**Kick-off: oscillating spindle sander for the home workshop**

Joiners and model makers with small workshops sand edges, curves and cut-outs by hand, or burn them on fixed drums. We will build a bench sander whose upright abrasive turns and also rises and falls. It must run either a sanding belt or sanding sleeves. We plan 20,000 a year. It sells in the middle of the market, so cost matters at every step.

**Abrasives (standard, not ours to change)**
- Belts 100 x 610 mm, running at 7 to 9 m/s.
- Sleeves 115 mm long, with bores of 1/2, 3/4, 1, 1 1/2 and 2 inch.
- Travel of at least 14 mm, 45 to 75 times a minute.
- Belts change and track by hand, without tools. Sleeves and small loose pieces store on the machine.

**Work**
- A table of at least 380 x 360 mm.
- Bevels from 0 to 45 degrees, with quick stops at 0, 15, 22.5, 30 and 45, and a lock anywhere between. When locked, it holds 100 N at the table's front edge.
- Users push with up to 50 N, on the flat of the belt, round its end, or anywhere on a sleeve.

**Place and supply**
- It lives on a shelf 500 mm wide, 600 mm deep and 600 mm high, and one person lifts it: 14 kg at most.
- It stands freely or is held down by M6 bolts.
- 230 V, 50 Hz, double insulated, with a two-pin plug. It must not restart by itself after a power cut.
- It takes a 38 mm vacuum hose. Expect fine wood dust everywhere and sessions of half an hour.

**Our side**
We make small woodworking machines. We cannot cut gears. Assembly is by hand with screwdrivers and simple presses, so nothing may need skilled fitting.

The designer's answer:

**One speed for a belt and five sleeves**

The abrasives settle the first sizes. The smallest sleeve has a bore of about 12.8 mm, so I make the spindle's upper end 12.7 mm and let that sleeve run on it bare. The other four go on rubber drums, which a nut squeezes until they swell into the sleeve.

I want one spindle speed. A 76 mm belt drum at 2,000 rpm gives π x 0.076 x 2,000 / 60 = 8.0 m/s. A 38 mm drum would need 4,000 rpm, and the largest sleeve would then run at 11 m/s. At 2,000 rpm the sleeves run at 1.5 to 5.5 m/s. The smallest cuts slowly, and I accept that.

With 50 N on the flat, I take cutting drag as half the push, 25 N, and friction on the backing plate as about 7 N. That is 32 N x 8 m/s = 256 W. A 480 W brush motor should give about 270 W at its shaft, which leaves little in hand. If the plate rubs with the friction of 0.3 that I take for the drum, the belt needs 40 N, or 320 W, and such a motor falls short. So I take one of 650 W (320 x 480 / 270 = 569 W, and a tenth more for the drive's losses makes 626 W), which adds cost and pull on the pinion. A third more power takes about a third more iron, so I allow the motor 10 mm more length and 0.4 kg more weight. That leaves 8 mm above the bottom cover; the motor's maker is to confirm both. It draws 650 / 230 = 2.8 A, too near a 3 A release, so the switch trips at 4 A. An induction motor would be quieter, but at some 4.5 kg against 2.2 kg it would take the machine past 14 kg.

**One spindle, and a belt that lifts off it**

A belt unit beside a separate spindle would save changeovers, but it needs a second rising drive. Only one abrasive is used at a time, so the belt becomes an attachment: drum, carrier and idler in one piece, held on the spindle by a hand knob. When it is off, an insert and a ring close the well in the table.

For bevels I could tilt the whole table, but it would have to swing round a belt head over 270 mm long, and it also carries the drive. I split it instead. The rear half is fixed and the front half hangs on two hinge screws, with the seam at y = 46, just in front of the belt. The price is a gap: at 45 degrees the front table's edge lies 17 mm from the belt and 49 mm from the smallest sleeve, so small pieces need a backing board.

**Rising once a second without gears**

A worm and crank would need a reduction of 34 to 1 from the spindle, and we cut no gears. I use two toothed belts from one 12-tooth pinion at 11,500 rpm. One drives a 69-tooth pulley keyed to the spindle, at 2,000 rpm. The other drives a 68-tooth pulley that is free on the spindle, at 2,029 rpm. The free pulley carries a ring cam with two lobes, 16 mm high, and two followers under the keyed pulley ride on it. The difference of 29.4 rpm gives 58.8 strokes a minute. A spring holds the followers down with 29 N at the bottom and 52 N at the top (1.44 N/mm).

The upper belt travels with its pulley and walks along the pinion, which is therefore 58 mm long. The motor's plate slides to tighten this belt, and an eccentric post with a ball bearing tightens the other.

The pinion is the weak point. Only 3.9 of its teeth are in the upper belt, and belt makers like six. An 18-tooth pinion would come close, but the large pulley would grow from 110 to 165 mm, and the centre distance with it. I estimate a pull of at most 55 N from a 480 W motor, so 55 x 650 / 480 = 74 N from this one, and keep the small pinion, subject to a life test.

The spindle is C45 steel, 16.95 mm thick. It slides in two oil-filled bronze bushes, and each bush sits in a 6005 ball bearing, so the bearings take the fast rotation and the bushes little more than the slow sliding. The bearings are 104 mm apart. With 50 N at the top of a sleeve, the root of the 12.7 mm end sees 50 x 115 / 201 = 29 MPa, and the upper clip groove, 12 mm across, sees about as much. Tripled for the sharp corners, that is about 90 MPa, against a fatigue limit of some 250 MPa for C45 in rotating bending.

**Keeping the belt tight, straight and easy to change**

The idler sits on a sliding fork, pulled outward by a spring of 9.4 N/mm stretched 12.2 mm: 115 N. With friction of 0.3 over 190 degrees of drum, 0.46 of that drives the belt, about 53 N, against the 32 N needed, or 40 N if the plate rubs harder. A push straight into the belt's end takes tension away, so there the belt may start to slip at about 55 N. With a spring of 92 N it would slip at about 44 N, so I accept a stiffer lever.

A lever goes over centre to hold the spring. Swung back, it draws the idler in by nearly 5 mm. The top cover measures about 600 mm round, so the belt passes over it. A tracking knob rocks the fork by about a degree, and the idler's crown centres the belt.

The carrier must not turn with the spindle. A tail on it, 130 mm out, slides in an acetal guide in the well. With 50 N at the idler, 214 mm out, the tail takes 50 x 214 / 130 = 82 N.

**Holding the bevel**

Two steel quadrants hang under the front table. An M8 bolt passes through each one's slot, 144 mm from the hinge, and a knob clamps it. 100 N at the front edge is 207 mm from the hinge, so the clamps must hold 144 N together. A hand torque of 3 Nm gives 3 / (0.2 x 0.008) = 1,900 N per bolt, and friction of 0.15 on one face holds 280 N a side. Spring strips click into notches at the five angles. They only locate; the knobs hold.

**Dust, air and insulation**

Dust falls into the well and leaves through a chute to the hose port. A collar and an oiled felt ring keep it off the sliding spindle. The motor draws air through slots in the bottom cover and blows it up past the drive and out of 20 slots in the housing's front. The drive frame is glass-filled nylon and the belts are rubber, so nothing metal joins the motor to the parts a hand can touch.

**Making it at 20,000 a year**

This volume pays for moulds and dies. The housing is polypropylene with a 3 mm wall, moulded with draft and slides for its side holes. The tables, carrier and drum are die-cast A380, with machining only at seats, bores, threads and the drum's rim. The drive frame, bearing plate and keyed pulley are PA6-GF30, with bearing seats and hub finished after moulding; the cam pulley is acetal, moulded round its bush. Flat and bent parts are stamped from sheet steel. Spindle, idler shaft, drum sleeve and jockey post are turned. Motor, switch, bearings, belts, abrasives, label and screws are bought.

**Assembly**

The drive is built as a unit: bearings, motor on its plate, pulleys, belts, spring, bearing plate. The rear table gets its guide and chute and is screwed to the housing, and the drive is hung under it from below. Then come the quadrants, front table, knobs, bottom cover, feet and label. The belt attachment is built apart and dropped on, and the loose pieces are stored last.

**Check against the brief**

- Belt speed: met at 11,500 rpm, 8.0 m/s. To keep within 7 to 9 m/s, the motor must hold 10,100 to 13,000 rpm from full load to idling, which its maker is to confirm. Belt size: met, the path is 610.4 mm.
- Sleeves: met, all five sizes.
- Travel: met, 16 mm at 58.8 a minute.
- Belt change and tracking by hand: met. Sleeves need the spanner, which is stored.
- Storage: met for sleeves and small pieces, except the hand knob, which still needs a pocket for when the belt is off. The belt attachment itself has no place when it is off.
- Table: met, about 430 x 410 mm.
- Bevels: met, with a degree to spare at each end. The hinge ears pass the fixed table by under a millimetre at full tilt, so the coating there must be controlled.
- 100 N at the front edge: met by calculation.
- 50 N push: on sleeves, met by calculation for the spindle's strength; the sleeves' grip is to be tested. On the flat, the belt's grip is met by calculation, with 53 N of drive against up to 40 N. Power isn't shown: 650 W is only 4% over the 626 W needed, itself a guess. Motor power is to be tested, and a stronger motor taken if it falls short. Round the end, (115 - 50) x 0.46 = 30 N of drive beats the 25 N needed, but a spring a tenth weak leaves 24.6 N, so the spring must be made stronger or held to a closer tolerance; slip is to be tested. I also expect the idler to give about 2 mm there.
- Size: met, 438 mm wide, 517 mm deep and 480 mm high at the top of the stroke, or about 516 mm while the lever swings over.
- Mass: met, about 12.8 kg.
- Standing freely: missed by calculation. 50 N at the top of a sleeve, 450 mm up, tips with 22.5 Nm. The belt attachment, about 2.2 kg, is then off, so the weight resists with only 10.6 x 9.81 x 0.194 = 20 Nm, or less sideways. At 50 N it also slides if its feet grip with friction under 50 / (10.6 x 9.81) = 0.48. Hard pushes need the bolts, and a label above the switch says so: "Bolt down before pushing hard on a sleeve". It is printed film with an adhesive for polypropylene, and is not drawn. The miss stays open: the feet must grip with friction over 0.48 and stand over 22.5 / (10.6 x 9.81) = 0.216 m from the centre of gravity, or the brief must allow bolting for hard pushes, which I have yet to ask.
- M6 bolts: met, through the feet.
- Hose: met, the port tapers to 37.6 mm at its mouth.
- 230 V supply and two-pin plug: met. Restart: met by a no-volt switch. Double insulation: to be tested.
- Half-hour sessions and dust: to be tested.
- No cut gears: met for the two large pulleys, whose teeth are moulded. The pinion must come from bought toothed bar, and its supplier is still to be found. No skilled fitting: to be tested, since the fitter sets the tension of two belts. Cost: not costed.

design.py (build123d, millimetres) builds the pieces and their assembly, and ends with product, the parts list, where each made piece names the folder of its shop programs. Its other words: bodies: what moves as one, the first standing still; joins: how the copies of a body hold; joints: a tree, each at 0 in the pose drawn; after: joints that move first; holds_by: the pair that keeps a setting, or hand, or load; lifts_off: kept on by its weight, or free to be pulled out; stops: copies that meet at the end of a range; couples: gears, screws, belts and cables; followers: pushed along until they touch; springs: their two ends; cables: drawn only; order: each copy with the way it comes from, and how far; show: about six seconds of the product at work; comes_out: pulls right out; beside: lies by the product; bends: pressed aside as the other moves; carries: the load of its use; yearly: how many are made in a year; spec: the ratings, loads, sizes and flows of such a product; turn: leaves its place by turning. Part 1 of 3:

FILE: design.py
"""Oscillating edge belt and spindle sander. The operator stands at +y; the cord leaves at -y."""
import math
from functools import cache

from build123d import *


# ---- Main datums
SPINDLE_X = -83
TABLE_Z = 340  # the tables' origin is on their top face
HEAD_Z = 375  # the belt attachment's origin is on the spindle, half way up the belt
DRIVE_Z = 172  # the drive's origin is on the spindle, level with the motor's face
IDLER_AT = (214, 19)  # from the spindle
STROKE, LIFT, CAM_ANGLE = 16, 4, 25  # the spindle is drawn LIFT above its lowest, with the cam turned to suit
PILOT = {3.5: 2.8, 4.2: 3.3, 4.8: 3.8, 5.5: 4.4}  # pilot holes of the tapping screws in plastic
TAP_DRILL = {4: 3.3, 5: 4.2, 6: 5}
SERRATED = {4: (4.3, 8, 0.5), 6: (6.4, 11, 0.7)}  # DIN 6798 J lock washers for the screws that clamp thin steel: bore, outside, thickness
BEARINGS = {"6005": (25, 47, 12), "6804": (20, 32, 7), "6903": (17, 30, 7), "6201": (12, 32, 10)}  # bore, outside, width
SEAT_FIT = 0.09  # a bored seat in plastic is this much under its bearing, and the load holds the bearing on its shoulder

# ---- Housing
WALL = 3
FOOT_Z, ARCH_Z, SHELF_Z, PLINTH_Z, TOWER_Z, LEDGE_Z, HOUSING_Z = 3.5, 11, 23, 68, 40, 158, 309.5
PLINTH_DRAFT, TOWER_DRAFT = 3.5, 2.5
PLINTH_Y, PLINTH_HALF, PLINTH_END, PLINTH_BOW = 3, 218, 200, 225  # middle, half depth, half width at the ends and where the sides meet
FRONT_DROP = (90, 42)  # the plinth falls from this y to this height
NOTCH_X, NOTCH_Y = 164, 179
ARCH_X, ARCH_Y = 135, 145
SOCKET_D, SOCKET_L = 13, 8
FEET = [(i * 186, PLINTH_Y + j * 197) for i in (-1, 1) for j in (-1, 1)]
REAR_Y, REAR_SKEW = -136, 0.21  # the tower's rear wall runs parallel to the belt's return
FRONT_Y, TOP_Y = 152, 59.5
UPPER_LEFT, UPPER_RIGHT = -176, 158
LEDGE = [(-230, 0, 0), (170, 0, 0), (142, 149, 48), (45.5, 149, 0), (45, LEDGE_Z, 0), (-25, LEDGE_Z, 40), (-76, 188, 5), (-230, 188, 0)]
TOWER_SIDE = [(-230, 0, 0), (127, 0, 0), (77, 292, 10), (TOP_Y, HOUSING_Z, 0), (-230, HOUSING_Z, 0)]
PADS = [-172, 154]  # x of the faces that carry the lock bolts
TABLE_SCREWS = [(-152, 10), (-152, -60), (-149, -141), (30, -105), (133, -82), (135, -25)]
COVER_Z, COVER_T, VENTS_AT, VENT_GRID = 20, 0.8, (-20, -50), (90, 16, 3, 11)  # the motor draws its air through these slots
OUTLETS_AT, OUTLET_GRID, OUTLET = (-9, 245), (12, 0, 20, 1), (60, 5)  # and the warm air leaves high in the front wall
COVER_SCREWS = [(-146, -197), (185, -162), (204, -30), (145, 185), (-145, 185), (-204, 68)]
CORD_X, CORD_Z, CORD_D, CLAMP_Y, CLAMP_PITCH = -126, 34, 7, -182, 18
CLAMP_SCREWS = [(CORD_X + i * CLAMP_PITCH / 2, CLAMP_Y) for i in (-1, 1)]
SWITCH_X, SWITCH_Z, SWITCH_W, SWITCH_H, ROCK = -135, 84, 40, 24, 24
WINDOW, CORD_HOLE, LOCK_HOLE = (SWITCH_W + 0.4, SWITCH_H + 0.6), 14.4, 8.4
DETENT_X = [PADS[0] - 5.6, PADS[1] + 5.6]
DETENT_SCREWS, DETENT_T, DETENT_FLANK, NOSE_R, NOSE_OUT = (2, 22), 0.8, 45, 4, 1.7

# ---- Accessories and their pockets
RING_D, RING_T = 76, 4.5
RINGS = {51: (62, -202, 10, 73, 0), 19: (23, -200.5, -67, 66, 5), 38: (42, 192, -106, 66, 0), 26: (30, 184, -48, 66, 0),
         13: (17, 196, 45, 66, 0)}  # sleeve: hole, x, y, z, yaw
WASHERS = {22: (-195, -147, 63), 16: (186, 148, 57), 35: (192, 112, 58)}  # diameter: x, y, z
SPARE_POCKET = (-196, -117, 56)
WASHER_T = 2.5
NUT_AT, NUT_AF, NUT_H = (-120, 182, 45), 13, 6.8  # the M8 nut that squeezes the rubber drums; the spanner fits it
SLEEVES = {51: -10, 38: 48, 26: 94, 19: -60, 13: -92}  # diameter: x of its pocket
SLEEVE_BORES = {51: 50.8, 38: 38.1, 26: 25.4, 19: 19.05, 13: 12.8}  # standard sleeves of 2, 1 1/2, 1, 3/4 and 1/2 inch
SLEEVE_Y, SLEEVE_Z, SLEEVE_L = 182, 26, 115
SPANNER_AT, SPANNER_W, SPANNER_T = (169, -130, 27), 26, 2.5
INSERT_AT, INSERT_DEPTH = (118, -161.5, 67.5), 8
LEGS = [(31, 35), (39, -30), (135, 34), (144, -10), (211, 35), (215, 3)]

# ---- Tables
SKIRT, DECK, BEVEL, RIB_DEPTH = 30, 3.5, 3, 16
TABLE_HALF, SEAM_Y, SEAM_GAP = 205, 46, 0.5
TABLE_SIDE = [(0, -180, 900), (187, -160, 48), (TABLE_HALF, -62, 380), (TABLE_HALF, 140, 600), (188, 235, 36), (0, 268, 700)]
HINGE_Y, HINGE_DROP, HINGE_BORE, EAR_X, EAR_Y = 50, 12, 7.1, 200, 22
HINGE_LUG_Y = 51  # the lugs end here, clear of the front table's coated ears at full tilt
WELL = [(0, -2, 45), (IDLER_AT[0] + 2, IDLER_AT[1], 24)]  # round the drum and the idler, from the spindle
WELL_LEDGE, IDLER_LEDGE = 1.8, 0.5  # the insert's rim lies on it; it narrows beside the idler, which gives under the work
GUSSET_R, GUSSET_T = 8, 4  # crossed gussets spread each table screw's load on the housing's soft lug
WELL_DEPTH, DUST_HOLE = 34, (163, 204, -1, 39)
CHUTE_SCREWS = [(89, -32), (108, -27)]
BLANKED_HOLE, ARROW_AT = (-131, -78), (-144, -25)
REAR_RIBS, FRONT_RIBS = ((-152, SPINDLE_X, -12.5, 60, 170), (-65, -122)), ((-120, -60, 0, 60, 120), (110, 190))  # along y and along x
GROOVE_PITCH, GROOVE_ANGLE, GROOVE_START = 20.3, 138, (-179, 126)
TILT, OVERTRAVEL, NOTCHES, NOTCH_FLANK = 45, 1, (0, 15, 22.5, 30, 45), 40
SLOT_R, SLOT_W, QUADRANT_R, QUADRANT_T, LOCK_ANGLE = 144, 9.5, (123, 165), 2.5, 13
PAD_T, LOCK_NUT, LOCK_WASHER = 4, 4, 1.6  # an M8 thin nut and washer
QUADRANT_X = [PADS[0] - LOCK_NUT - QUADRANT_T, PADS[1] + LOCK_NUT]
KNOB_Z = LOCK_NUT + QUADRANT_T + LOCK_WASHER
INSERT_THREAD, INSERT_FLANGE = 17.5, 1.5  # in the knobs
TAB_HOLES, TAB_X, TAB_DROP = (97, 118), 14.5, 18
TAB_SPACER = 5.3, 10, 4  # bore, outside, length: it gives the quadrant's screws enough stretch to keep their preload
HINGE_Z = TABLE_Z - HINGE_DROP
LOCK_Y, LOCK_Z = HINGE_Y + SLOT_R * math.sin(math.radians(LOCK_ANGLE)), HINGE_Z - SLOT_R * math.cos(math.radians(LOCK_ANGLE))

# ---- Drive
PITCH, CORD_LINE, PINION_TEETH, UPPER_TEETH, LOWER_TEETH = 5, 0.57, 12, 69, 68  # for 5M toothed belts
GROOVE_R, GROOVE_DEPTH, GROOVE_FLARE, TOOTH_R = 1.6, 2.2, 6, 0.45  # the HTD 5M groove and its tip radius
CENTRES, MOTOR_SLOT, MOTOR_PLATE, MOTOR_MOUNTS = 86.6, 3, (112, 76, 3), (94, 42)  # both belts are 400 long; the motor plate slides to tighten the upper one
MOTOR_BOLT_R, MOTOR_BOLT_ANGLE, MOTOR_SPIGOT, MOTOR_VENT_R, MOTOR_BOSS = 31, 28, 22, 25, 18
MOTOR_L, SHAFT_OUT = 140, 73
MOTOR_TAGS = 40 - MOTOR_L  # the height of its terminals
JOCKEY_THROW, JOCKEY_TURN, JOCKEY_Z = 1.8, 60, 21.5  # the jockey's post is an eccentric on the motor's first screw, and tightens the lower belt
POST_D, POST_H, POST_FLATS, POST_FLAT_H, POST_BORE = 16, 36, 9, 3.5, 5.2
LOWER_Z, LOWER_H, UPPER_Z, UPPER_H, HUB_H = 19, 13, 37, 16, 20
RIM_Z, TOOTH_DRAFT = 3, 0.5  # the upper pulley's rim starts this far up its hub
LOWER_BELT, UPPER_BELT = 9, 12  # widths; the upper belt rides between its pulley's flanges, and walks along the parallel pinion
PINION_Z, PINION_L, PIN_Z = 20, 58, 18
CAM_R, CAM_W, VALLEY, FOLLOWER_R = 34, 4, 6, 12
FLANGE_D, FLANGE_SCREW_R = 115, 46
TUB, FRAME_H, PLATE_H = (120, 182, -30), 110, 12  # the frame's room: width, length, y of its middle
MOUNT_X, MOUNT_YS, MOUNT_HOLE, PLATE_YS = 70.5, (32, -100), 6, (8, -76)
PEG_Y, PEG_D, PEG_PLAY, PEG_SLOT = -34, 7, 0.1, 1.2
SEAT_BOSS, WIPER = 54, (16.5, 36, 10)  # the felt's bore, outside and thickness
SEAT_D, SEAT_L = BEARINGS["6005"][1:]  # the seats of the spindle's 6005 bearings
SPINDLE_D, JOURNAL_D, ARBOR_D, CLIP_D, CLIP_T = 17, 16.95, 12.7, 12, 1.3  # a 1/2 inch arbor for standard drums; grooves for DIN 6799 clips
SPINDLE_Z, SHOULDER, ARBOR_TOP, SPINDLE_L = 160, 159, 270, 290  # the spindle's foot, and heights above it
FLATS, FAN_T, FAN_LAND = 13, 2, 32
BUSH = (25.01, 31, 12, 4)  # seat and flange diameters, spigot and flange lengths
KEY_L, KEY_W, KEYWAY_TO = 16, 5, 10.8  # DIN 6885 A
CHUTE_X, CHUTE_H, PORT_D, PORT_DROP, PORT_END = 96, 46, 38, 23, 272  # the port takes a 38 vacuum hose

# ---- Belt attachment
BELT_W, BELT_T, DRUM_R, DRUM_H, IDLER_R, IDLER_H, CROWN = 100, 1, 38, 108, 19, 96, 0.6
HEAD_BEARINGS, HEAD_SEATS, HEAD_RELIEF = (27, 56), (32.02, 29.98), 30.8  # heights and seats of a floating 6804 and a fixed 6903 bearing
HUB_BORE, SLEEVE_BORE = 23, 12.75
IDLER_BORE, IDLER_BEARING = BEARINGS["6201"][1:]  # the seats of the idler's 6201 bearings
IDLER_JOURNAL, IDLER_SEAT, IDLER_THREAD = 12.01, IDLER_H / 2 - IDLER_BEARING, 13
CARRIER_X, CARRIER_Y, CARRIER_Z = (40, 160), (12, 34.8), (-48, 59)
PLATEN_X, PLATEN_T = (21, 195), 3
PLATEN_SCREWS = [(x, z) for x in (52, 148) for z in (-36, 36)]
TAIL_X, TAIL_W, TAIL_T, GUIDE_PITCH, GUIDE_T = 130, 20, 6, 44, 4
COVER_TOP, COVER_H, HOOD_T, HOOD_SCREW_Y = 72.5, 13, 1, 24
HOOD = [(0, 0, 37.5), (IDLER_AT[0] - 3, IDLER_AT[1], 18)]  # a belt passes over it
HOOD_ARROW = (43, 13)
HOOD_STUD = (148, 22)  # a flush stud holds the cover down by the tracking knob
FORK_Y, FORK_T, FORK_HALF, NECK_HALF, FORK_TRAVEL = 8, 2, 50, 18, (-5, 2.5)
GUIDE_X, PIVOT_X, STEADY_X = FORK_SCREWS = 63, 99, 151  # the fork rocks on the first screw, the lever turns on the second
FORK_FLARE, WEB_HALF = (92, 112), 42  # between these the fork's neck widens to the web that carries the idler
FORK_ROCK, FORK_WINDOWS, SHOULDERS, SHIMS = 1.2, (8.5, 11.2), (2.5, 5, 5), (0.3, 0.5)
HEEL_AT, HEEL_R, LUG_X = (12, 60), 16, 84  # the lever's heel (distance, angle) pushes the fork back by its lug
LEVER_Y, LEVER_SWING, LEVER_SLOT = FORK_Y - SHIMS[1] - FORK_T, 65, (66, 178)
CAP_Z, CAP_GRIP, CAP_PIN = COVER_TOP + 1.5, 6.7, 3.6  # the lever's tab and the cross pin in its cap
THUMB = (16, 27, 6)  # the cap's pad rises between the first two, by the third
HOOK_X, HOOK_Y, CRANK, CRANK_W, OVER_CENTRE = 47, -5.5, 36, 20, 14
HOOK_NECK, HOOK_HEAD, HOOK_NOTCH, HOOK_SEAT = 4, 9, 3, 1.5  # the tabs' ends; the middle of a hook's wire lies HOOK_SEAT behind its tab
TRACK_AT, STUD_DEPTH = (187, 22.5), 10.5


# ---- Shapes that many pieces share
def tan(angle):
    return math.tan(math.radians(angle))


def polar(radius, angle):
    return radius * math.cos(math.radians(angle)), radius * math.sin(math.radians(angle))


def outline(corners):
    """A polygon through (x, y, corner radius)."""
    with BuildSketch() as sketch:
        with BuildLine():
            Polyline(*[c[:2] for c in corners], close=True)
        make_face()
        for x, y, radius in corners:
            if radius:
                fillet(sketch.vertices().sort_by_distance((x, y, 0))[0], radius)
    face = sketch.face()
    return face if face.normal_at().Z > 0 else -face


def inset(face, amount):
    return Face(face.outer_wire().offset_2d(-amount)) if amount else face


def drafted(face, z, height, draft):
    """The face drawn up (or down) from z, narrowing by the draft."""
    solid = Solid.extrude_taper(face if face.normal_at().Z > 0 else -face, (0, 0, abs(height)), draft)
    return Pos(0, 0, z) * (solid if height > 0 else solid.mirror(Plane.XY))


def peg(at, d, z, height, draft=1):
    """A round boss or core pin, d across at z."""
    return Solid.make_cone(d / 2, d / 2 - abs(height) * tan(draft), abs(height), Plane((*at, z), z_dir=(0, 0, height))) if draft else \
        Solid.make_cylinder(d / 2, abs(height), Plane((*at, z), z_dir=(0, 0, height)))


def slab(x0, x1, y0, y1, radius=0):
    return outline([(x0, y0, radius), (x1, y0, radius), (x1, y1, radius), (x0, y1, radius)])


def across(face, x0, x1):
    """A side view (y, z) drawn along x."""
    return Solid.extrude(Plane.YZ.offset(x0) * face, (x1 - x0, 0, 0))


def along(face, y0, y1):
    """A front view (x, z) drawn along y."""
    return Solid.extrude(Plane.XZ.offset(-y0) * face, (0, y1 - y0, 0))


def turned(corners):
    """A half section (radius, z, corner radius) revolved about z."""
    return Solid.revolve(Plane.XZ * outline([(*c, 0)[:3] for c in corners]), 360, Axis.Z)


def bent(points, t, radius):
    """The section of a bent sheet that lies to the left of the points."""
    ways = [(Vector(b) - Vector(a)).normalized() for a, b in zip(points, points[1:])]
    right, left = [], []
    for point, a, b in zip(points, ways[:1] + ways, ways + ways[-1:]):
        turn, other = a.cross(b).Z, Vector(point) + Vector(0, 0, 1).cross(a + b) * t / (1 + a.dot(b))
        right.append((*point, (radius + t * (turn > 0)) * (a is not b)))
        left.append((other.X, other.Y, (radius + t * (turn < 0)) * (a is not b)))
    return outline(right + left[::-1])


def loop(wheels, grow=0):
    """The face inside a band round wheels (x, y, radius), anticlockwise; a negative radius presses on its back."""
    wheels = [(Vector(x, y), r + grow) for x, y, r in wheels]
    normals = [math.degrees(math.atan2((b - a).Y, (b - a).X) - math.acos((r - s) / (b - a).length))
               for (a, r), (b, s) in zip(wheels, wheels[1:] + wheels[:1])]
    arcs = []
    for (centre, r), start, end in zip(wheels, normals[-1:] + normals, normals):
        sweep = (end - start) % 360 - 360 * (r < 0)
        arcs.append([centre + Vector(polar(r, start + sweep * k / 2)) for k in range(3)])
    with BuildSketch() as sketch:
        with BuildLine():
            for arc, following in zip(arcs, arcs[1:] + arcs[:1]):
                ThreePointArc(*arc)
                Line(arc[2], following[0])
        make_face()
    return sketch.face()


def seat(d, z, depth, machined):
    """A press seat in a moulding, which is cored small and then bored."""
    return peg((0, 0), d - SEAT_FIT, z, depth, 0) if machined else peg((0, 0), d - 0.5, z, depth, 0.6)


def lobed(d, lobes, scallop, depth):
    with BuildSketch() as sketch:
        Circle(d / 2)
        with PolarLocations(d / 2 + scallop - depth, lobes):
            Circle(scallop, mode=Mode.SUBTRACT)
        fillet(sketch.vertices(), d / 25)
    return sketch.face()


def tip_radius(teeth):
    return teeth * PITCH / 2 / math.pi - CORD_LINE


def toothed(teeth):
    """A 5M pulley: round-bottomed grooves with flared flanks, and rounded tips."""
    tip, side = tip_radius(teeth), Vector(polar(GROOVE_R, 90 + GROOVE_FLARE))
    mouth = side + Vector(polar(2, GROOVE_FLARE))
    with BuildSketch() as groove:
        with BuildLine():
            ThreePointArc(side, (-GROOVE_R, 0), (side.X, -side.Y))
            Polyline(side, mouth, (mouth.X, -mouth.Y), (side.X, -side.Y))
        make_face()
    with BuildSketch() as sketch:
        Circle(tip)
        with PolarLocations(tip - GROOVE_DEPTH + GROOVE_R, teeth):
            add(groove.sketch, mode=Mode.SUBTRACT)
        fillet([v for v in sketch.vertices() if math.hypot(v.X, v.Y) > tip - 0.01], TOOTH_R)
    return sketch.face()


def tapped(d, depth):
    """A tapped hole along +z, with the drill's run-out and point."""
    core = TAP_DRILL[d] / 2
    return turned([(0, 0), (d / 2, 0), (d / 2, depth), (core, depth), (core, depth + 2), (0, depth + 2 + 0.6 * core)])


def threads(holes, machined):
    """Tapped holes (place, direction, size, depth) in a die casting, or the leads that are cored for them."""
    return [Plane(at, z_dir=way) * (tapped(d, depth) if machined else peg((0, 0), TAP_DRILL[d] - 0.5, 0, min(depth, 2.2 * d), 1.5)) for at, way, d, depth in holes]


# ---- Housing
def plinth_plan(notched=False):
    near, far = PLINTH_Y - PLINTH_HALF, PLINTH_Y + PLINTH_HALF
    side = [(PLINTH_END, near, 28), (PLINTH_BOW, PLINTH_Y, 900), (PLINTH_END, far, 28)]
    with BuildSketch() as sketch:
        add(outline(side + [(-x, y, r) for x, y, r in side[::-1]]))
        if notched:
            with Locations((0, PLINTH_Y)), GridLocations(2 * NOTCH_X + 100, 2 * NOTCH_Y + 100, 2, 2):
                RectangleRounded(100, 100, 14, mode=Mode.SUBTRACT)
            fillet([v for v in sketch.vertices() if (abs(abs(v.X) - NOTCH_X) < 0.01 and abs(v.Y - PLINTH_Y) > PLINTH_HALF - 1)
                    or (abs(abs(v.Y - PLINTH_Y) - NOTCH_Y) < 0.01 and abs(v.X) > PLINTH_END)], 8)
    return sketch.face()


def insert_place():
    return Location(INSERT_AT, (0, 0, 180))


def insert_tray(grow):
    return insert_place() * drafted(loop(WELL, 0.3 + grow), 1, -1 - INSERT_DEPTH - grow, 1)


def pockets(grow):
    """The storage pockets, or with grow the walls round them."""
    def slot(x, y, floor, width, length, yaw=0):
        mouth = Pos(x, y) * Rot(0, 0, yaw) * slab(-width / 2 - grow - 0.6, width / 2 + grow + 0.6, -length / 2 - grow - 1, length / 2 + grow + 1, 1 + grow)
        return drafted(mouth, PLINTH_Z + 1, floor - grow - PLINTH_Z - 1, 0.6)
    return [insert_tray(grow), slot(*SPANNER_AT, SPANNER_T, SPANNER_W), slot(*SPARE_POCKET, 5, 12), slot(*NUT_AT, NUT_H, NUT_AF + 2, 90),
            *[slot(x, y, z - RING_D / 2, RING_T + 0.5, RING_D, yaw) for _, x, y, z, yaw in RINGS.values()],
            *[slot(x, y, z - d / 2, WASHER_T, d) for d, (x, y, z) in WASHERS.items()],
            *[peg((x, SLEEVE_Y), d + 4 + 2 * grow, PLINTH_Z, SLEEVE_Z - grow - PLINTH_Z) for d, x in SLEEVES.items()]]


def rear(x, radius, inward=0):
    """A corner on the tower's rear wall."""
    return x, REAR_Y + REAR_SKEW * x + inward * math.hypot(1, REAR_SKEW), radius

def housing_form(wall):
    """The housing's outside, or with wall the room in it."""
    lower = outline([rear(-184, 23), rear(176, 20), (180, 20, 900), (170, FRONT_Y, 20), (-188, FRONT_Y, 20), (-203, 10, 700)])
    upper = outline([rear(UPPER_LEFT, 23), rear(UPPER_RIGHT, 23), (UPPER_RIGHT, FRONT_Y, 0), (UPPER_LEFT, FRONT_Y, 0)])
    slope = outline([(-240, 0, 0), (240, 0, 0), (240, FRONT_DROP[1], 0), (FRONT_DROP[0], PLINTH_Z, 700), (-240, PLINTH_Z, 0)])
    with BuildPart() as tower:
        add(drafted(inset(upper, wall), TOWER_Z, 280, TOWER_DRAFT))
        add(across(inset(outline(TOWER_SIDE), wall), -200, 200), mode=Mode.INTERSECT)
        fillet([e for e in tower.edges() if e.center().Y > 55 and e.center().Z > TOWER_Z + 1 and abs(e.center().X) > 100], 10 - wall)
    with BuildPart() as body:
        add(drafted(inset(lower, wall), TOWER_Z, 160, TOWER_DRAFT))
        add(across(inset(outline(LEDGE), wall), -220, 220), mode=Mode.INTERSECT)
    with BuildPart() as form:
        add(drafted(inset(plinth_plan(notched=True), wall), ARCH_Z, 60, PLINTH_DRAFT))
        add(across(inset(slope, wall), -240, 240), mode=Mode.INTERSECT)
        if not wall:
            fillet([e for e in form.edges() if e.bounding_box().min.Z > TOWER_Z and abs(e.center().X) + abs(e.center().Y) > 180], WALL)
        add(drafted(inset(plinth_plan(), wall), ARCH_Z, SHELF_Z - ARCH_Z - wall, PLINTH_DRAFT))
        add(drafted(inset(plinth_plan(), wall), ARCH_Z, FOOT_Z - ARCH_Z - wall, 1) if not wall else Solid.extrude(Pos(0, 0, ARCH_Z) * inset(plinth_plan(), wall), (0, 0, -ARCH_Z)))
        add(pockets(wall * 2 / 3), mode=Mode.SUBTRACT)
        add([body.part, tower.part])
        pad = outline([(LOCK_Y - 26, 140, 0), (LOCK_Y + 24, 140, 0), (LOCK_Y + 22, LOCK_Z + 15, 10), (LOCK_Y - 24, LOCK_Z + 15, 10)])
        left, right, land = PADS[0] + PAD_T * wall / WALL, PADS[1] - PAD_T * wall / WALL, LOCK_Z - 8
        add(across(inset(pad, wall), left - 1, right + 1) & along(outline([(left - 0.5, 140, 0), (right + 0.5, 140, 0), (right, land, 0), (right, 210, 0), (left, 210, 0), (left, land, 0)]), 0, 200))
    return form.part


def cord_place():
    """On the plinth's rear wall, z pointing out of it."""
    return Location((CORD_X, PLINTH_Y - PLINTH_HALF + (CORD_Z - ARCH_Z) * tan(PLINTH_DRAFT), CORD_Z), (90 - PLINTH_DRAFT, 0, 0))

def switch_place():
    """On the front wall, z pointing out of it."""
    return Location((SWITCH_X, FRONT_Y - (SWITCH_Z - TOWER_Z) * tan(TOWER_DRAFT), SWITCH_Z), (TOWER_DRAFT - 90, 0, 0))


def chute_notch():
    # Its floor backs the chute against the pull of a hose
    floor = TABLE_Z - WELL_DEPTH - WALL - CHUTE_H - 0.3
    return drafted(slab(138, 164, IDLER_AT[1] - 27, IDLER_AT[1] + 27, 2), HOUSING_Z + 1, floor - HOUSING_Z - 1, 2)


def outlets(reach):
    """The slots in the tower's front wall, drawn out to y = reach."""
    with BuildSketch() as sketch:
        with Locations(OUTLETS_AT), GridLocations(*OUTLET_GRID):
            SlotOverall(*OUTLET, rotation=90)
    return [along(face, 74, reach) for face in sketch.faces()]


def bolt_ribs():
    # They lie along a flat of each lock bolt's head and run out in the wall above it
    return [drafted(slab(x - 9.5, x + 9.5, LOCK_Y - 10.3, LOCK_Y - 5.8), LOCK_Z + 97, -105, 0.55) for x in PADS]


@cache
def make_housing():
    under, rim = PLINTH_Z - WALL + 1, (HOUSING_Z - TOWER_Z) * tan(TOWER_DRAFT) + 5
    left, right = UPPER_LEFT + rim, UPPER_RIGHT - rim
    with BuildPart() as housing:
        add(housing_form(0))
        add(housing_form(WALL) - bolt_ribs(), mode=Mode.SUBTRACT)
        # Arches between the feet
        for plane, half, middle in ((Plane.XZ, ARCH_X, 0), (Plane.YZ, ARCH_Y, PLINTH_Y)):
            with BuildSketch(plane):
                with Locations((middle, ARCH_Z)):
                    Trapezoid(2 * half + 2 * ARCH_Z, ARCH_Z, 45, align=(Align.CENTER, Align.MAX))
            extrude(amount=240, both=True, mode=Mode.SUBTRACT)
        # Open top, which ends at the tables' seam, with a lug for each table screw; the notch for the dust chute; air outlets
        with BuildSketch(Plane.XY.offset(HOUSING_Z)):
            add(outline([rear(left, 6, rim), rear(right, 6, rim), (right, SEAM_Y + SEAM_GAP, 6), (left, SEAM_Y + SEAM_GAP, 6)]))
            with Locations(*TABLE_SCREWS):
                Circle(11, mode=Mode.SUBTRACT)
                Circle(3.5)
        extrude(amount=-WALL, mode=Mode.SUBTRACT)
        add([chute_notch(), *outlets(FRONT_Y)], mode=Mode.SUBTRACT)
        # Foot sockets with the bench bolt holes
        for at in FEET:
            add(peg(at, SOCKET_D + 6, SHELF_Z - 1, FOOT_Z + 1 - SHELF_Z))
            add([peg(at, SOCKET_D, FOOT_Z, SOCKET_L, 0), peg(at, SOCKET_D, FOOT_Z + SOCKET_L, SHELF_Z - WALL - FOOT_Z - SOCKET_L),
                 peg(at, 6.6, SHELF_Z, -WALL, 0)], mode=Mode.SUBTRACT)
        # Bosses for the bottom cover, the cord clamp and the detent springs
        for at in COVER_SCREWS:
            z = roof(at)
            add(peg(at, 10.4, z, COVER_Z + COVER_T - z, 0.6))
            add(peg(at, PILOT[5.5], COVER_Z + COVER_T, z - COVER_Z - COVER_T - 0.5, 0.55), mode=Mode.SUBTRACT)
        add([peg(at, 8.4, under, CORD_Z - under, 0.6) for at in CLAMP_SCREWS])
        add(drafted(slab(CORD_X - 7, CORD_X + 7, CLAMP_Y - 1.3, CLAMP_Y + 1.3), under, CORD_Z + 2.5 - under, 0.6))
        add([peg(at, PILOT[4.2], CORD_Z, depth, 0.55) for at, depth in zip(CLAMP_SCREWS, (31, 23))] + [insert_tray(0)], mode=Mode.SUBTRACT)
        add([peg((x, y), 7.5, LEDGE_Z - 1, -10) for x in DETENT_X for y in DETENT_SCREWS])
        add([peg((x, y), PILOT[3.5], LEDGE_Z, -9.5, 0.6) for x in DETENT_X for y in DETENT_SCREWS], mode=Mode.SUBTRACT)
        # Holes for the insert's legs, the lock bolts, the cord sleeve and the switch
        add([insert_place() * peg(at, 6, -INSERT_DEPTH, -WALL - 1, 0) for at in LEGS], mode=Mode.SUBTRACT)
        with BuildSketch(Plane.YZ):
            with Locations((LOCK_Y, LOCK_Z)):
                Circle(LOCK_HOLE / 2)
        extrude(amount=200, both=True, mode=Mode.SUBTRACT)
        with BuildSketch(Plane.XZ.offset(PLINTH_HALF)):
            with Locations((CORD_X, CORD_Z)):
                Circle(CORD_HOLE / 2)
        extrude(amount=-12, mode=Mode.SUBTRACT)
        with BuildSketch(Plane.XZ.offset(-FRONT_Y)):
            with Locations((SWITCH_X, SWITCH_Z)):
                Rectangle(*WINDOW)
        extrude(amount=10, mode=Mode.SUBTRACT)
    return housing.part


def roof(at):
    """A height inside the plinth's top wall."""
    return PLINTH_Z - 2 - max(at[1] - FRONT_DROP[0], 0) * (PLINTH_Z - FRONT_DROP[1]) / (240 - FRONT_DROP[0])


@cache
def make_foot():
    plug = SOCKET_D / 2 + 0.3
    with BuildPart() as foot:
        add(turned([(3.5, 0), (11.8, 0, 1.5), (12, FOOT_Z), (plug, FOOT_Z), (plug, FOOT_Z + SOCKET_L, 1), (3.5, FOOT_Z + SOCKET_L)]))
    return foot.part


@cache
def make_bottom_cover():
    with BuildPart() as cover:
        with BuildSketch():
            add(inset(plinth_plan(notched=True), 6))
            with Locations(*COVER_SCREWS):
                Circle(3, mode=Mode.SUBTRACT)
            with Locations(VENTS_AT), GridLocations(*VENT_GRID):
                SlotOverall(70, 4, mode=Mode.SUBTRACT)
        extrude(amount=COVER_T)
    return cover.part


@cache
def make_cord_sleeve():
    with BuildPart() as sleeve:
        add(turned([(3.5, -8), (7.2, -8), (8.5, -5), (8.5, -WALL), (7, -WALL), (7, 0), (12, 0), (12, 4, 2.5), (8, 5, 1), (6, 46, 1), (4, 46)]))
    return sleeve.part


@cache
def make_cord_clamp():
    with BuildPart() as clamp:
        with BuildSketch():
            SlotCenterToCenter(CLAMP_PITCH, 10)
        extrude(amount=-6)
        with BuildSketch(Plane.XZ):
            SlotOverall(CORD_D + 1, 5)
        extrude(amount=5, both=True, mode=Mode.SUBTRACT)
        with GridLocations(CLAMP_PITCH, 0, 2, 1):
            Hole(2.25)
    return clamp.part


# ---- Tables
def table_plan():
    return outline(TABLE_SIDE + [(-x, y, r) for x, y, r in TABLE_SIDE[-2:0:-1]])


def table_shell(plan):
    """A deck with a bevelled edge and a skirt; the die parts under the bevel."""
    with BuildPart() as shell:
        add(Solid.extrude(plan, (0, 0, -BEVEL)))
        add(drafted(table_plan(), -BEVEL, BEVEL, 45), mode=Mode.INTERSECT)
        add(drafted(plan, -BEVEL, BEVEL - SKIRT, 1))
        add(drafted(inset(plan, 3.2), -SKIRT, SKIRT - DECK, 1.3), mode=Mode.SUBTRACT)
    return shell.part


def ribs(plan, xs, ys):
    strips = [slab(x - 1.6, x + 1.6, -300, 300) for x in xs] + [slab(-300, 300, y - 1.6, y + 1.6) for y in ys]
    return [drafted(face, 1 - DECK, DECK - 1 - RIB_DEPTH, 2) for strip in strips for face in (strip & inset(plan, 1.5)).faces()]


def drive_mounts():
    return [(SPINDLE_X + i * MOUNT_X, y) for i in (-1, 1) for y in MOUNT_YS]


def guide_screws():
    return [(SPINDLE_X + TAIL_X + i * GUIDE_PITCH / 2, CARRIER_Y[0] + TAIL_T / 2) for i in (-1, 1)]


def rear_threads():
    """For the screws of the housing, the drive and the tail guide."""
    return [*[((*at, HOUSING_Z - TABLE_Z), (0, 0, 1), 5, 13.5) for at in TABLE_SCREWS],
            *[((*at, DRIVE_Z + FRAME_H + PLATE_H - TABLE_Z), (0, 0, 1), 5, 11) for at in drive_mounts()],
            *[((*at, -WELL_DEPTH), (0, 0, -1), 4, 9.5) for at in guide_screws()]]


@cache
def make_rear_table(drilled=True):
    floor = -WELL_DEPTH - WALL
    under_ledge = [(x - WELL_LEDGE + ledge, y, r - ledge) for (x, y, r), ledge in zip(WELL, (WELL_LEDGE, IDLER_LEDGE))]
    with BuildSketch() as plan:
        add(table_plan())
        add([slab(-250, 250, SEAM_Y, 300), slab(184, 250, EAR_Y, 300, 2), slab(-250, -184, EAR_Y, 300, 2)], mode=Mode.SUBTRACT)
    with BuildPart() as table:
        add(table_shell(plan.face()))
        add(ribs(plan.face(), *REAR_RIBS))
        # Hinge knuckles, and the lugs under the front table's ears
        with BuildPart(mode=Mode.PRIVATE) as knuckle:
            cheek = outline([(EAR_Y - 2, -SKIRT, 0), (52, -SKIRT, 0), (57, -5.5, 6.5), (EAR_Y - 2, -5.5, 0)])
            add(across(cheek, EAR_X - 8, EAR_X - 0.5))
            add(along(outline([(EAR_X - 8, 0, 0), (EAR_X - 7.2, -SKIRT, 0), (EAR_X, -SKIRT, 0), (EAR_X, 0, 0)]), 0, 70), mode=Mode.INTERSECT)
            add(across(outline([(EAR_Y - 2, -SKIRT, 0), (HINGE_LUG_Y, -SKIRT, 0), (HINGE_LUG_Y + 0.3, -26, 0), (HINGE_LUG_Y - 4, -22, 0),
                                (EAR_Y + 0.6, -22, 0), (EAR_Y, -BEVEL, 0), (EAR_Y - 2, -BEVEL, 0)]), EAR_X - 1, TABLE_HALF - 1))
        add([knuckle.part, knuckle.part.mirror(Plane.YZ)])
        # Belt well
        add(drafted(Pos(SPINDLE_X, 0) * loop(WELL, 2.9), -1, floor + 1, 1.2))
        add([drafted(slab(a, b, 36, SEAM_Y - 1), -1, 1 - SKIRT, 1.3) for a, b in ((-106, -95), (138, 148))])
        # Screw bosses
        add([peg((x, y), 10, -1, end + 1) for (x, y, end), _, d, _ in rear_threads() if d == 5])
        gusset = drafted(slab(-GUSSET_R, GUSSET_R, -GUSSET_T / 2, GUSSET_T / 2, 1), -1, HOUSING_Z - TABLE_Z + 1, 1)
        add([Location(at, turn) * gusset for at in TABLE_SCREWS for turn in (0, 90)])
        add([peg(at, 9, floor + 1, -12.5, 2) for at in guide_screws()])
        add([peg(at, 15, -1, floor + 1, 2) for at in CHUTE_SCREWS] + [peg(BLANKED_HOLE, 11, -1, -8, 3)])
        add([drafted(Pos(SPINDLE_X, 0) * loop(WELL), 0, -INSERT_DEPTH, 1.3),
             drafted(Pos(SPINDLE_X, 0) * loop(under_ledge), -INSERT_DEPTH, INSERT_DEPTH - WELL_DEPTH, 1.3)], mode=Mode.SUBTRACT)
        add(peg((SPINDLE_X + MOUNT_X, MOUNT_YS[0]), 9.5, -WELL_DEPTH, 5.5, 3))
        add(threads(rear_threads(), drilled), mode=Mode.SUBTRACT)
        # A collar keeps the dust on the floor away from the spindle
        add(peg((SPINDLE_X, 0), SPINDLE_D + 9, -WELL_DEPTH, 4, 3))
        add(peg((SPINDLE_X, 0), SPINDLE_D + 2 + 2 * (4 + WALL) * tan(3), 4 - WELL_DEPTH, -4 - WALL, 3), mode=Mode.SUBTRACT)
        for at in CHUTE_SCREWS:
            add(Pos(*at) * turned([(0, 0), (7, 0), (2.8, -4.2), (3.4, floor), (0, floor)]), mode=Mode.SUBTRACT)
        # Openings in the well's floor for the carrier's tail and the dust
        with BuildSketch(Plane((SPINDLE_X, 0, -WELL_DEPTH))):
            with Locations((TAIL_X, CARRIER_Y[0] + TAIL_T / 2)):
                RectangleRounded(TAIL_W + 6, TAIL_T + 4, 2)
            add(slab(*DUST_HOLE, 5))
        extrude(amount=-WALL, taper=3, mode=Mode.SUBTRACT)
        with BuildSketch():
            with Locations(Location(ARROW_AT, 295)):
                add(arrow(20))
        extrude(amount=-0.4, mode=Mode.SUBTRACT)
        if drilled:
            add(peg(BLANKED_HOLE, 5, 0, -10, 0), mode=Mode.SUBTRACT)
            add(hinge_bore(5, EAR_X - 8), mode=Mode.SUBTRACT)
    return table.part


def arrow(length):
    return outline([(x * length / 20, y * length / 20, 0) for x, y in ((-10, -1), (0, -1), (0, -3), (10, 0), (0, 3), (0, 1), (-10, 1))])


def hinge_bore(d, start):
    return [Solid.make_cylinder(d / 2, 20, Plane((i * start, HINGE_Y, -HINGE_DROP), z_dir=(i, 0, 0))) for i in (-1, 1)]


def tab_screws():
    return [(x + TAB_X, HINGE_Y + y) for x in QUADRANT_X for y in TAB_HOLES]


def front_threads():
    return [((*at, -TAB_DROP), (0, 0, 1), 5, 11) for at in tab_screws()]


@cache
def make_front_table(drilled=True):
    edge = SEAM_Y + SEAM_GAP
    plan = (table_plan() & slab(-250, 250, edge, 300)).face()
    with BuildPart() as table:
        add(table_shell(plan))
        add(ribs(plan, *FRONT_RIBS))
        # Ears, and the reliefs that let the table swing down
        with BuildPart(mode=Mode.PRIVATE) as ear:
            add(across(outline([(27, -20, 0), (62, -20, 0), (62, 0, 0), (38, 0, 0), (26.7, -16, 0)]), EAR_X, TABLE_HALF))
            add(along(outline([(EAR_X, 0, 0), (EAR_X + 0.3, -20, 0), (TABLE_HALF - 0.3, -20, 0), (TABLE_HALF, -BEVEL, 0), (TABLE_HALF - BEVEL, 0, 0)]), 0, 70), mode=Mode.INTERSECT)
        add(across(outline([(40, -20, 0), (62, -20, 0), (82, -SKIRT, 0), (82, -40, 0), (40, -40, 0)]), -210, 210), mode=Mode.SUBTRACT)
        add(Solid.make_box(2 * EAR_X, 12, 20, Plane((-EAR_X, 41, -HINGE_DROP - 20))), mode=Mode.SUBTRACT)
        add([drafted(slab(x, x + 12, 40, 54), -SKIRT, SKIRT - DECK, 1) for x in (-EAR_X - 1, EAR_X - 11)], mode=Mode.SUBTRACT)
        add([ear.part, ear.part.mirror(Plane.YZ)])
        add([peg(at, 10, 1 - DECK, DECK - 1 - TAB_DROP, 2) for at in tab_screws()])
        add(threads(front_threads(), drilled), mode=Mode.SUBTRACT)
        # Dust grooves round a sunk field
        field = inset(table_plan(), 17) & slab(-250, 250, GROOVE_START[1], 300)
        field -= slab(-93, 93, 182, 300)
        way = Vector(polar(300, GROOVE_ANGLE))
        starts = [Vector(GROOVE_START) + Vector(k * GROOVE_PITCH, 0) for k in range(24)]
        with BuildSketch():
            for start in starts:
                for line in (field & Edge.make_line(start - way, start + way) or Compound()).edges():
                    if line.length > 8:
                        with Locations(Location(line.center(), GROOVE_ANGLE)):
                            SlotCenterToCenter(line.length, 4)
            add((inset(table_plan(), 15) & slab(-85, 85, 189, 300)).face())
        extrude(amount=-1, mode=Mode.SUBTRACT)
        if drilled:
            add(hinge_bore(HINGE_BORE, EAR_X - 1), mode=Mode.SUBTRACT)
    return table.part


def from_hinge(radius, angle):
    """A place (y, z) from the hinge; the angle runs forward from straight down."""
    return polar(radius, angle - 90)


@cache
def make_quadrant():
    """Its origin is on the hinge axis."""
    inner, outer = QUADRANT_R
    top, arm = HINGE_DROP - TAB_DROP, (88, 127)
    root = outer + NOSE_OUT - (NOSE_R + 0.05) / math.cos(math.radians(NOTCH_FLANK))
    notch = outline([(root, 0, 3), *[(root + 8 * tan(NOTCH_FLANK), y, 0) for y in (-8, 8)]])
    more = OVERTRAVEL - math.degrees((SLOT_W - 8) / 2 / SLOT_R)
    with BuildPart() as quadrant:
        with BuildSketch(Plane.YZ) as side:
            with BuildLine():
                low = CenterArc((0, 0), outer, -87, 60)
                high = CenterArc((0, 0), inner, -87, 38)
                Line(low @ 0, high @ 0)
                Polyline(low @ 1, (arm[1], -20), (arm[1], top - 5), (arm[0], top - 5), (arm[0], -20), high @ 1)
            make_face()
            fillet([v for v in side.vertices() if v.Y < -50], 5)
            SlotArc(Edge.make_circle(SLOT_R, start_angle=LOCK_ANGLE - more - 90, end_angle=LOCK_ANGLE + TILT + more - 90), SLOT_W, mode=Mode.SUBTRACT)
            add([Rot(0, 0, LOCK_ANGLE + a - 90) * notch for a in NOTCHES], mode=Mode.SUBTRACT)
        extrude(amount=QUADRANT_T)
        add(along(bent([(22, top), (0, top), (0, top - 6)], QUADRANT_T, QUADRANT_T), *arm))
        add([peg((TAB_X, y), 5.3, top, -QUADRANT_T, 0) for y in TAB_HOLES], mode=Mode.SUBTRACT)
    return quadrant.part


def detent_nose():
    """The middle of the detent's nose, from the first screw."""
    y, z = from_hinge(QUADRANT_R[1] + NOSE_OUT, LOCK_ANGLE)
    return HINGE_Y + y - DETENT_SCREWS[0], HINGE_Z + z - LEDGE_Z


@cache
def make_detent_spring():
    y, z = detent_nose()
    crest = Vector(y, z) + Vector(polar((NOSE_R - DETENT_T) / math.cos(math.radians(DETENT_FLANK)), 90 + LOCK_ANGLE))
    knee, tip = crest + Vector(polar(11, LOCK_ANGLE + 180 + DETENT_FLANK)), crest + Vector(polar(8, LOCK_ANGLE - DETENT_FLANK))
    with BuildPart() as spring:
        add(across(bent([(-10, 0), (34, 0), (knee.X, knee.Y), (crest.X, crest.Y), (tip.X, tip.Y)], DETENT_T, NOSE_R - DETENT_T), -5, 5))
        # Slots to set the table level
        with BuildSketch():
            with Locations(*[(0, at - DETENT_SCREWS[0]) for at in DETENT_SCREWS]):
                SlotCenterToCenter(2, 3.9, rotation=90)
        extrude(amount=DETENT_T, mode=Mode.SUBTRACT)
    return spring.part


def knob(grip, d, neck, neck_h, height, crown, dimple, depth, foot=INSERT_FLANGE):
    """A lobed grip with a dimpled crown, cored from below, on a neck that starts at z = foot."""
    core = 0.46 * d - 2.2
    with BuildPart() as part:
        loft([Pos(0, 0, neck_h) * grip, Pos(0, 0, height) * grip.scale(1 - 2 * (height - neck_h) * tan(1.5) / d, about=(0, 0, 0))])
        add(turned([(0, height - depth), (dimple / 2 - 1, height - depth, 0.8), (dimple / 2, height, 0.8), (d / 2 - 1.8, height - crown, 2),
                    (d / 2 + 1, height - crown - 3), (d / 2 + 1, height + 1), (0, height + 1)]), mode=Mode.SUBTRACT)
        add(turned([(neck / 2, neck_h), (core, neck_h), (core - 0.3, height - crown - 2.5), (neck / 2 + 0.3, height - 3.5)]), mode=Mode.SUBTRACT)
        add(peg((0, 0), neck, neck_h, foot - neck_h))
    return part.part


@cache
def make_lock_knob():
    with BuildPart() as part:
        add(knob(lobed(60, 10, 9, 2.6), 60, 17.5, 3.5, 27, 6, 14, 5))
        add(make_knob_insert(bored=False), mode=Mode.SUBTRACT)
    return part.part


@cache
def make_spindle_knob():
    with BuildPart() as part:
        add(knob(lobed(27, 8, 3.5, 1.3), 27, 16.5, 11, 23, 1.5, 9, 2))
        add(make_knob_insert(bored=False), mode=Mode.SUBTRACT)
    return part.part

@cache
def make_tracking_knob():
    with BuildPart() as part:
        add(knob(lobed(25, 8, 3.5, 1.3), 25, 13, 6.5, 18.5, 1.5, 9, 2, foot=0))
        add(Pos(0, 0, STUD_DEPTH) * make_bolt(5, 45), mode=Mode.SUBTRACT)
    return part.part


# ---- Drive
def tub_plan(grow):
    width, length, middle = TUB
    return slab(-width / 2 - grow, width / 2 + grow, middle - length / 2 - grow, middle + length / 2 + grow, 24 + grow)


def deck_plan():
    """The outline of the frame's flange and of the bearing plate."""
    with BuildSketch() as sketch:
        add(tub_plan(5.5))
        add(slab(-MOUNT_X - 6.5, MOUNT_X + 6.5, MOUNT_YS[1] - 8, MOUNT_YS[0] + 8, 5))
    return sketch.face()


def deck_holes(ys):
    return [(i * MOUNT_X, y) for i in (-1, 1) for y in ys]


def spoke(angle, plan):
    """A rib from the bearing's boss to the edge of the plan."""
    return (Rot(0, 0, angle) * slab(SEAT_D / 2 + 1, 200, -1.2, 1.2) & plan).face()


def motor_mounts(y=0):
    return [(i * MOTOR_MOUNTS[0] / 2, y + j * MOTOR_MOUNTS[1] / 2) for i in (-1, 1) for j in (-1, 1)]


def motor_bolts(radius=MOTOR_BOLT_R, turn=0):
    return [polar(radius, MOTOR_BOLT_ANGLE + turn + 90 * k) for k in range(4)]

@cache
def make_drive_frame(machined=True):
    room = tub_plan(1.5)
    with BuildPart() as frame:
        add(drafted(tub_plan(WALL + FRAME_H * tan(1)), FRAME_H, -FRAME_H, 1))
        add(drafted(deck_plan(), FRAME_H, -4, 1))
        add(drafted(tub_plan(FRAME_H * tan(1)), FRAME_H, WALL - FRAME_H, 1), mode=Mode.SUBTRACT)
        # Bearing boss, with spokes to the walls and to a cross rib
        add([drafted(spoke(45 * k, room & slab(-99, 99, -49, 99)), WALL, 9, 1) for k in range(8)])
        add([drafted((room & slab(-99, 99, -50.2, -47.8)).face(), WALL, 9, 1), peg((0, 0), SEAT_BOSS, WALL, SEAT_L)])
        add([seat(SEAT_D, WALL + SEAT_L, -SEAT_L, machined), peg((0, 0), SEAT_D - 6, 0, WALL, 0)], mode=Mode.SUBTRACT)
        # The motor plate's bosses, tied to the walls, and the window for pinion, jockey and cooling air
        for x, y in motor_mounts(-CENTRES):
            add([peg((x, y), 11.5, WALL, MOTOR_BOSS - WALL), drafted((room & slab(*sorted((x, 2 * x)), y - 1.2, y + 1.2)).face(), WALL, MOTOR_BOSS - WALL - 2, 1)])
            add(peg((x, y), PILOT[5.5] + 0.2, 0, MOTOR_BOSS, 0.6), mode=Mode.SUBTRACT)
        add(drafted(slab(-39, 39, -120, -52.5, 14), WALL, -WALL, 1), mode=Mode.SUBTRACT)
        add([peg(at, d, FRAME_H, -4, 0.6) for ys, d in ((MOUNT_YS, MOUNT_HOLE), (PLATE_YS, 5.5)) for at in deck_holes(ys)], mode=Mode.SUBTRACT)
        # A hole and a slot for the bearing plate's pegs; the slot takes up unequal shrinkage
        hole, slot = deck_holes([PEG_Y])
        add(peg(hole, PEG_D + PEG_PLAY, FRAME_H, -4, 0.6), mode=Mode.SUBTRACT)
        with BuildSketch(Plane.XY.offset(FRAME_H)):
            with Locations(slot):
                SlotCenterToCenter(PEG_SLOT, PEG_D + PEG_PLAY)
        extrude(amount=-4, taper=0.6, mode=Mode.SUBTRACT)
    return frame.part


@cache
def make_bearing_plate(machined=True):
    deck, window = PLATE_H - WALL, slab(-42, 42, -108, -52, 10)
    with BuildPart() as plate:
        add(drafted(deck_plan(), 0, PLATE_H, 1))
        add(drafted(inset(deck_plan(), WALL), 0, deck, 1), mode=Mode.SUBTRACT)
        add([drafted(spoke(angle, inset(deck_plan(), 1.5) & slab(-99, 99, -51, 99)), deck, 1 - deck, 1) for angle in (-15, 50, 90, 130, 195, 245, 270, 295)])
        add([peg((0, 0), SEAT_BOSS, deck, -SEAT_L)] + [peg(at, 10.5, deck, -deck) for at in deck_holes([*MOUNT_YS, *PLATE_YS, PEG_Y])])
        add([seat(SEAT_D, deck - SEAT_L, SEAT_L, machined), peg((0, 0), SEAT_D - 6, deck, 1, 0), peg((0, 0), SPINDLE_D + 3, deck, WALL, 0)], mode=Mode.SUBTRACT)
        # A rimmed window lets a key reach the jockey, and the cooling air out
        add(drafted(inset(window, -WALL), deck, -deck, 1))
        add(drafted(window, 0, PLATE_H, 1), mode=Mode.SUBTRACT)
        # Two hollow pegs line the seat up with the frame's
        add([peg(at, PEG_D, 0, -3.5, 0.6) for at in deck_holes([PEG_Y])])
        add([peg(at, 3.6, -3.5, PLATE_H + 3.5, 0.6) for at in deck_holes([PEG_Y])], mode=Mode.SUBTRACT)
        add([peg(at, MOUNT_HOLE, 0, PLATE_H, 0.6) for at in deck_holes(MOUNT_YS)], mode=Mode.SUBTRACT)
        add([peg(at, PILOT[4.8], 0, PLATE_H, 0.6) for at in deck_holes(PLATE_YS)], mode=Mode.SUBTRACT)
    return plate.part


@cache
def make_motor_plate():
    with BuildPart() as plate:
        with BuildSketch():
            RectangleRounded(*MOTOR_PLATE[:2], 10)
            Circle(MOTOR_SPIGOT / 2 + 0.1, mode=Mode.SUBTRACT)
            with Locations(*motor_bolts()):
                Circle(2.75, mode=Mode.SUBTRACT)
            with Locations(*motor_bolts(MOTOR_VENT_R, 45)):
                Circle(9, mode=Mode.SUBTRACT)
            with Locations(*motor_mounts()):
                SlotCenterToCenter(MOTOR_SLOT, 6, rotation=90, mode=Mode.SUBTRACT)
        extrude(amount=MOTOR_PLATE[2])
    return plate.part


def post_profile():
    journal, top = IDLER_JOURNAL / 2, JOCKEY_Z + IDLER_BEARING
    return [(journal - 0.2, POST_H), (journal - 0.2, top + 1), (journal, top), (journal, JOCKEY_Z), (POST_D / 2, JOCKEY_Z)]


@cache
def make_jockey_post():
    """Its origin is on the journal's axis; a spanner on the flats turns it about the screw."""
    with BuildPart() as post:
        add(turned([*post_profile(), (POST_D / 2, 0), (0, 0), (0, POST_H)]))
        add(peg((-JOCKEY_THROW, 0), POST_BORE, 0, POST_H, 0), mode=Mode.SUBTRACT)
        with Locations((0, 0, POST_H)), GridLocations(0, POST_FLATS + 4, 1, 2):
            Box(POST_D, 4, 2 * POST_FLAT_H, mode=Mode.SUBTRACT)
    return post.part


def make_wiper():
    """Oiled felt between the bearing plate and the table: it wipes the spindle before it enters the bush."""
    return make_ring(*WIPER)


def flange_screws():
    return [polar(FLANGE_SCREW_R, 45 + 90 * k) for k in range(4)]


def pulley(teeth, height, web):
    """A toothed rim that is true to size half way up, with one flange, a web, and four bosses for the other flange."""
    with BuildPart() as part:
        extrude(Pos(0, 0, 2) * toothed(teeth), height - 2, dir=(0, 0, 1))
        draft(part.faces().filter_by(Axis.Z, reverse=True), Plane.XY.offset((height + 2) / 2), TOOTH_DRAFT)
        Cylinder(FLANGE_D / 2, 2, align=(Align.CENTER, Align.CENTER, Align.MIN))
        add(peg((0, 0), 98, height, web + WALL - height, 0.6), mode=Mode.SUBTRACT)
        if web:
            add(peg((0, 0), 98, 0, web), mode=Mode.SUBTRACT)
        add([peg(at, 7.6, web + 1, height - web - 1, 0.6) for at in flange_screws()])
        add([peg(at, PILOT[3.5], height, -10, 0.6) for at in flange_screws()], mode=Mode.SUBTRACT)
    return part.part


@cache
def make_lower_pulley():
    """It is moulded round the grooved spigot of its bush."""
    def track(radius):
        return Edge.make_spline([(*polar(radius, a), VALLEY + STROKE * math.sin(math.radians(a)) ** 2) for a in range(0, 360, 5)], periodic=True, parameters=list(range(73)))
    inner, outer = CAM_R - CAM_W / 2, CAM_R + CAM_W / 2
    with BuildPart() as cam:
        add(turned([(inner - 0.2, 1), (outer + 0.2, 1), (outer, VALLEY + STROKE + 1), (inner, VALLEY + STROKE + 1)]))
        add(Solid.extrude(Face.make_surface_from_curves(track(inner - 2), track(outer + 2)), (0, 0, 20)), mode=Mode.SUBTRACT)
    with BuildPart() as part:
        add([pulley(LOWER_TEETH, LOWER_H, 0), cam.part, peg((0, 0), BUSH[1] + 1, 1, BUSH[2] - 1)])
        rib = along(outline([(15, 1, 0), (CAM_R, 1, 0), (CAM_R, VALLEY - 1, 0), (15, BUSH[2] - 1, 0)]), -2, 2) & drafted(slab(0, 40, -1.2, 1.2), 1, BUSH[2], 1)
        add([Rot(0, 0, 45 * k) * rib for k in range(8)])
        add(Pos(0, 0, -BUSH[3]) * make_bush(), mode=Mode.SUBTRACT)
        add(peg((0, 0), SPINDLE_D + 2, 0, BUSH[2], 0), mode=Mode.SUBTRACT)
    return part.part


@cache
def make_upper_pulley(machined=True):
    web, tip = 7, LOWER_Z + VALLEY - UPPER_Z
    follower = outline([(-FOLLOWER_R - 0.3, web + 1, 0), (-FOLLOWER_R, tip, FOLLOWER_R - 0.2), (FOLLOWER_R, tip, FOLLOWER_R - 0.2), (FOLLOWER_R + 0.3, web + 1, 0)])
    with BuildPart() as part:
        add([Pos(0, 0, RIM_Z) * pulley(UPPER_TEETH, UPPER_H, web - RIM_Z), peg((0, 0), 25, web, HUB_H - web), peg((0, 0), 25, web, -web)])
        add([drafted(slab(0, 14.5, -5.5, 5.5, 2), web, h, 1) for h in (HUB_H - web, -web)])
        with BuildPart(mode=Mode.PRIVATE) as leg:
            add(across(follower, CAM_R - 6, CAM_R + 3))
            add(peg((0, 0), 2 * CAM_R + CAM_W + 0.4, web + 1, tip - web - 2, 0.6), mode=Mode.INTERSECT)
            add(peg((0, 0), 2 * CAM_R - CAM_W, tip - 1, web + 2 - tip, 0.6), mode=Mode.SUBTRACT)
        add([leg.part, Rot(0, 0, 180) * leg.part])
        # The hub is cored small, then reamed to a press fit on the spindle and broached for the key
        if machined:
            add([peg((0, 0), JOURNAL_D - SEAT_FIT, 0, HUB_H, 0), Solid.extrude(slab(0, KEYWAY_TO, -KEY_W / 2, KEY_W / 2), (0, 0, HUB_H))], mode=Mode.SUBTRACT)
        else:
            add([peg((0, 0), JOURNAL_D - 0.6, 0, HUB_H, 0.6), drafted(slab(0, KEYWAY_TO - 0.3, 0.3 - KEY_W / 2, KEY_W / 2 - 0.3), 0, HUB_H, 0.6)], mode=Mode.SUBTRACT)
    return part.part


@cache
def make_pulley_flange():
    with BuildPart() as flange:
        with BuildSketch():
            Circle(FLANGE_D / 2)
            Circle(FLANGE_SCREW_R - 5, mode=Mode.SUBTRACT)
            with Locations(*flange_screws()):
                Circle(1.9, mode=Mode.SUBTRACT)
        extrude(amount=1)
    return flange.part


@cache
def make_pinion():
    with BuildPart() as pinion:
        with BuildSketch():
            add(toothed(PINION_TEETH))
            Circle(4, mode=Mode.SUBTRACT)
        extrude(amount=PINION_L)
        with Locations((0, 0, PIN_Z)):
            Cylinder(1.5, 20, rotation=(0, 90, 0), mode=Mode.SUBTRACT)
    return pinion.part


def grooved_spigot():
    with BuildSketch() as sketch:
        Circle(BUSH[0] / 2)
        with PolarLocations(BUSH[0] / 2 + 1, 6):
            Circle(2.2, mode=Mode.SUBTRACT)
    return sketch.face()


@cache
def make_bush():
    """Oil-filled bronze: it turns with its ball bearing while the spindle slides through it.
    The grooved spigot keys the lower pulley; on the top bush it guides the spring."""
    outside, flange, spigot, collar = BUSH
    with BuildPart() as bush:
        add([peg((0, 0), outside, 0, -spigot, 0), peg((0, 0), flange, 0, collar, 0)])
        extrude(Pos(0, 0, collar) * grooved_spigot(), spigot, dir=(0, 0, 1))
        Hole(SPINDLE_D / 2)
    return bush.part
